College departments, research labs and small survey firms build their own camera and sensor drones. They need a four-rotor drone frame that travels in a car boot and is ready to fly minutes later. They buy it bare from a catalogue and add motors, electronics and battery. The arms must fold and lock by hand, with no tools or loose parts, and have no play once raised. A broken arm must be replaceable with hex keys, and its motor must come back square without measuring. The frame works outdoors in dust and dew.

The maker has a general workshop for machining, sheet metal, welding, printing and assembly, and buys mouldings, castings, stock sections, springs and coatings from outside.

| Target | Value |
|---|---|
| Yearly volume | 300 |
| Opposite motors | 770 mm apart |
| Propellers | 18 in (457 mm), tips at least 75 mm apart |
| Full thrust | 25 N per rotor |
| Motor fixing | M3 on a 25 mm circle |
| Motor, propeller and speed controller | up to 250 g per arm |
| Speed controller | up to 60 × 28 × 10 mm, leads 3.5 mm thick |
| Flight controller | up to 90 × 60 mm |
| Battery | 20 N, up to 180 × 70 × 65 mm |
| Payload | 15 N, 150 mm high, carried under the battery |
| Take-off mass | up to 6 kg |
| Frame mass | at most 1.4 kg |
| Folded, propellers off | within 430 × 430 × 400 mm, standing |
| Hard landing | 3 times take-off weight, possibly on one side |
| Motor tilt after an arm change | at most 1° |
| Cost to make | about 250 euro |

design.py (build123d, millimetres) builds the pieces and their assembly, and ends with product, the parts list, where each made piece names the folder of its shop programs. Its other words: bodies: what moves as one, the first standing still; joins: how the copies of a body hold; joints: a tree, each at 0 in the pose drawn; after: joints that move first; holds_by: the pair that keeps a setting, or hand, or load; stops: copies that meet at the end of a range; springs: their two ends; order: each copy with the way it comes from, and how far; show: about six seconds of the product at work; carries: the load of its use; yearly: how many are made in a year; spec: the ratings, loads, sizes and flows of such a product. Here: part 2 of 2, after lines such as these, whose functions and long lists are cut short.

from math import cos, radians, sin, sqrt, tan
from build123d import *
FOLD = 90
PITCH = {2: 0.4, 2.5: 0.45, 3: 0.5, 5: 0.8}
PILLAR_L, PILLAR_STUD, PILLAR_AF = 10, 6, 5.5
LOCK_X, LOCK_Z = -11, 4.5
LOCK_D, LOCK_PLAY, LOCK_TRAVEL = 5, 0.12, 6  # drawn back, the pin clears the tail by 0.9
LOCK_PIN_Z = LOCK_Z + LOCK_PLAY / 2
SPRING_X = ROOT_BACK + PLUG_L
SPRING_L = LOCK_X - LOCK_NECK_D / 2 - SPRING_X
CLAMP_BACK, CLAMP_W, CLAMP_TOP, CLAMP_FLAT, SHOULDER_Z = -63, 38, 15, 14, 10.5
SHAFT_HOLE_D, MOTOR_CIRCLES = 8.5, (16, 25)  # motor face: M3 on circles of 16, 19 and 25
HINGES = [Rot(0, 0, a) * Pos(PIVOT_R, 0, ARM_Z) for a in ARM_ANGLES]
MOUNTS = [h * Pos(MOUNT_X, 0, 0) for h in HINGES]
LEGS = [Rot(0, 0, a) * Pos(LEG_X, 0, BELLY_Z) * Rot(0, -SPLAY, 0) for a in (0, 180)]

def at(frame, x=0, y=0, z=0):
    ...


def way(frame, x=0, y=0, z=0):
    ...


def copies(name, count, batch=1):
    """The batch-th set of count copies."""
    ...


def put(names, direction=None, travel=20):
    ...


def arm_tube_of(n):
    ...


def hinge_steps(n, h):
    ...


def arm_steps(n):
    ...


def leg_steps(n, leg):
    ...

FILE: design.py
def made(folder, material, finish):
    return {"folder": folder, "material": material, "finish": finish}


def bought(name, finish, **words):
    return {"bought": name, "finish": finish, **words}


ABOVE, BELOW = [0, 0, 1], [0, 0, -1]
ARMS = list(enumerate(HINGES, 1))
# The frame must be built of the stock named here: sheet of 0/45/90 plies (E 45 GPa), roll-wrapped tube with two thirds of its fibres lengthwise (E 80 GPa).
CARBON_STOCK = "T300 carbon fibre in epoxy, faced with 3K twill"
CARBON = "phenolic laminate"
ALUMINIUM, SPRING_STEEL = "aluminium 6061-T6", "stainless spring steel 301"
PIN_STEEL = "alloy steel 42CrMo4"  # as sold, quenched and tempered to about 30 HRC
WEAVE, BLACK, RED, BRIGHT = "#2b2c2e plastic", "#1d1e20 anodised", "#b5202c anodised", "stainless steel"
DARK = "blackened steel"  # black zinc plate, for use outdoors
THRUST_N, BATTERY_N, PAYLOAD_N = 25, 20, 15

product = {
    "name": "Folding 770 mm carbon fibre quadcopter frame",
    "yearly": 300,
    "pieces": {
        "Lower plate": made("lower_plate", CARBON, WEAVE),
        "Upper plate": made("upper_plate", CARBON, WEAVE),
        "Deck": made("deck", CARBON, WEAVE),
        "Battery tray": made("battery_tray", CARBON, WEAVE),
        "Motor plate": made("motor_plate", CARBON, WEAVE),
        "Controller plate": made("controller_plate", CARBON, WEAVE),
        "Red arm tube": made("arm_tube", CARBON, "#d8283c plastic"),  # stock tube with a red outer skin
        "Black arm tube": made("arm_tube", CARBON, WEAVE),
        "Leg tube": made("leg_tube", CARBON, WEAVE),
        "Skid tube": made("skid_tube", CARBON, WEAVE),
        "Body post": made("body_post", ALUMINIUM, RED),
        "Tray post": made("tray_post", ALUMINIUM, RED),
        "Hinge root": made("hinge_root", ALUMINIUM, BLACK),
        "Hinge sleeve": made("hinge_sleeve", ALUMINIUM, BLACK),
        "Sleeve cap": made("sleeve_cap", ALUMINIUM, BLACK),
        "Pivot pin": made("pivot_pin", PIN_STEEL, "#38393b plated"),  # black nickel
        "Lock pin": made("lock_pin", PIN_STEEL, "nickel"),
        "Lock knob": made("lock_knob", ALUMINIUM, RED),
        "Lock spring": made("lock_spring", SPRING_STEEL, BRIGHT),
        "Motor mount": made("motor_mount", ALUMINIUM, BLACK),
        "Mount cap": made("mount_cap", ALUMINIUM, BLACK),
        "Leg bracket": made("leg_bracket", ALUMINIUM, BLACK),
        "Tee": bought("landing gear tee for 20 and 16 mm tube, slit clamp, glass-filled nylon", "#222224 plastic", material="PA6-GF30", grams=18),
        "Foam sleeve": bought("grooved NBR foam sleeve for 16 mm skid tube, 30 x 144", "black foam", material="foam", grams=11),
        "End cap": bought("rubber end cap for 16 mm tube, 21 x 20", "black rubber", material="rubber EPDM", grams=4),
        "Deck pillar": bought("male-female hexagon standoff M3 x 10 + 6, 5.5 across flats, brass", "brass", material="brass", grams=2.23, threads=[
            {"male": True, "d": 3, "pitch": PITCH[3], "from": [0, 0, -0.75], "to": [0, 0, -PILLAR_STUD]},
            {"male": False, "d": 3, "pitch": PITCH[3], "from": [0, 0, PILLAR_L], "to": [0, 0, PILLAR_L - PILLAR_STUD]}]),
        "Deck screw": bought("ISO4762 M3x6", BRIGHT),
        "Upper plate screw": bought("ISO4762 M3x8", BRIGHT),
        "Lower plate screw": bought("ISO4762 M3x8", BRIGHT),
        "Bracket screw": bought("ISO4762 M3x8", BRIGHT),
        "Tray screw": bought("ISO4762 M3x8", DARK),
        "Payload screw": bought("ISO7380 M4x10", BRIGHT),
        "Payload washer": bought("large or penny washer M4, 16 x 1.2, zinc steel", DARK, material="mild steel", grams=1.76),
        "Payload nut": bought("ISO10511 M4", DARK),
        "Pivot spring": bought("disc spring DIN 2093 A, 8 x 4.2 x 0.4, 210 N", "phosphated, dark grey", material="spring steel 51CrV4", grams=0.11, flexible=True),
        "Pivot screw": bought("ISO7380 M3x6", BRIGHT),
        "Pivot bush": bought("flanged plain bush 5 x 7 x 5, flange 11, plastic", "dark grey plastic", material="filled pa6 with solid lubricant", grams=0.22),
        "Arm dowel": bought("ISO2338 2.5x6", BRIGHT),
        "Knob screw": bought("ISO4762 M2.5x8", DARK),
        "Spring plug": bought("ISO7380 M5x6", DARK),
        "Sleeve screw": bought("ISO4762 M2x8", DARK),  # tightened crosswise to 0.25 N m
        "Mount screw": bought("ISO4762 M2.5x8", DARK),  # tightened crosswise to 0.35 N m
        "Index screw": bought("ISO4026 M2.5x4", DARK),
        "Motor plate screw": bought("ISO10642 M2.5x6", DARK),
        "Controller plate screw": bought("ISO10642 M2.5x6", DARK),
        "Pinch screw": bought("ISO4762 M3x10", DARK),
        "Tee screw": bought("ISO4762 M3x10", DARK),
        "Tee nut": bought("ISO10511 M3", DARK),
    },
    "bodies": {
        "frame": ["Lower plate-1"],
        **{f"arm {n}": [arm_tube_of(n), *copies("Pivot bush", 2, n),
                        *[f"{name}-{n}" for name in ("Hinge sleeve", "Sleeve cap", "Arm dowel", "Motor mount", "Mount cap", "Index screw", "Motor plate", "Controller plate")],
                        *[c for name in ("Sleeve screw", "Mount screw", "Motor plate screw", "Controller plate screw") for c in copies(name, 4, n)]] for n, h in ARMS},
        **{f"latch {n}": [f"Lock pin-{n}", *copies("Lock knob", 2, n), *copies("Knob screw", 2, n)] for n, h in ARMS},
    },
    "joins": [  # besides these, every screw in a tapped hole is set with medium-strength threadlocker
        *[[arm_tube_of(n), f"{name}-{n}", "clamp"] for n, h in ARMS for name in ("Hinge sleeve", "Sleeve cap", "Motor mount", "Mount cap")],
        *[[bush, f"Hinge sleeve-{n}", "press"] for n, h in ARMS for bush in copies("Pivot bush", 2, n)],
        *[[f"Arm dowel-{n}", f"Sleeve cap-{n}", "press"] for n, h in ARMS],
        *[[f"Leg tube-{n}", f"Leg bracket-{n}", "clamp"] for n in (1, 2)],
        *[[f"{name}-{n}", f"Tee-{n}", "clamp"] for n in (1, 2) for name in ("Leg tube", "Skid tube")],
        *[[soft, f"Skid tube-{n}", "press"] for n in (1, 2) for name in ("Foam sleeve", "End cap") for soft in copies(name, 2, n)],
    ],
    "joints": [
        *[{"name": f"lock {n}", "type": "slide", "on": "frame", "moves": f"latch {n}", "at": at(h, LOCK_X, 0, LOCK_PIN_Z), "axis": way(h, x=-1), "range": [0, LOCK_TRAVEL]} for n, h in ARMS],
        *[{"name": f"fold {n}", "type": "hinge", "on": "frame", "moves": f"arm {n}", "at": at(h), "axis": way(h, y=1), "range": [0, FOLD],
           "after": {f"lock {n}": LOCK_TRAVEL}, "holds_by": [f"Lock pin-{n}", f"Hinge sleeve-{n}"]} for n, h in ARMS],
    ],
    "stops": [
        *[{"joint": f"fold {n}", "at": end, "between": [f"Hinge sleeve-{n}", f"Hinge root-{n}"]} for n, h in ARMS for end in (0, FOLD)],
        *[{"joint": f"lock {n}", "at": end, "between": [f"Lock pin-{n}", f"{stop}-{n}"]} for n, h in ARMS for end, stop in ((0, "Hinge sleeve"), (LOCK_TRAVEL, "Hinge root"))],
    ],
    "springs": [{"copy": f"Lock spring-{n}", "from": ["frame", at(h, SPRING_X, 0, LOCK_Z)], "to": [f"latch {n}", at(h, SPRING_X + SPRING_L, 0, LOCK_Z)]} for n, h in ARMS],
    "order": [
        put("Lower plate-1"),
        put(copies("Leg bracket", 2), BELOW), put(copies("Bracket screw", 8), ABOVE),
        put(copies("Body post", 4), ABOVE), put(copies("Lower plate screw", 4, 5), BELOW),
        put(copies("Tray post", 4), BELOW), put(copies("Tray screw", 4), ABOVE),
        *[step for n, h in ARMS for step in hinge_steps(n, h)],
        put("Upper plate-1", ABOVE), put(copies("Upper plate screw", 16), ABOVE),
        put(copies("Deck pillar", 4), ABOVE), put("Deck-1", ABOVE), put(copies("Deck screw", 4), ABOVE),
        *[step for n, h in ARMS for step in arm_steps(n)],
        *[step for n, leg in enumerate(LEGS, 1) for step in leg_steps(n, leg)],
        {"group": "tray", "steps": [put("Battery tray-1"), put(copies("Payload screw", 4), BELOW), put(copies("Payload washer", 4), ABOVE), put(copies("Payload nut", 4), ABOVE)]},
        put("@tray", BELOW, 30), put(copies("Tray screw", 4, 2), BELOW),
    ],
    "show": [
        {"move": {f"lock {n}": LOCK_TRAVEL for n, h in ARMS}, "seconds": 0.5},
        {"move": {"fold 3": FOLD, "fold 4": FOLD}, "seconds": 1.2},
        {"move": {"fold 1": FOLD, "fold 2": FOLD}, "seconds": 1.2},
        {"move": {f"lock {n}": 0 for n, h in ARMS}, "seconds": 0.5},
        {"move": {f"lock {n}": LOCK_TRAVEL for n, h in ARMS}, "seconds": 0.5},
        {"move": {f"fold {n}": 0 for n, h in ARMS}, "seconds": 1.8},
        {"move": {f"lock {n}": 0 for n, h in ARMS}, "seconds": 0.5},
    ],
    "carries": [{"on": ["Battery tray-1"], "newtons": BATTERY_N + PAYLOAD_N}],
    "spec": {
        "grams": 1100,
        "mates": [[f"Motor plate-{n}", f"PCD {MOTOR_CIRCLES[1]}"] for n, h in ARMS],
        "loads": [{"on": f"Motor plate-{n}", "newtons": THRUST_N, "way": ABOVE, "at": at(m, z=CLAMP_TOP)} for n, m in enumerate(MOUNTS, 1)],
    },
}
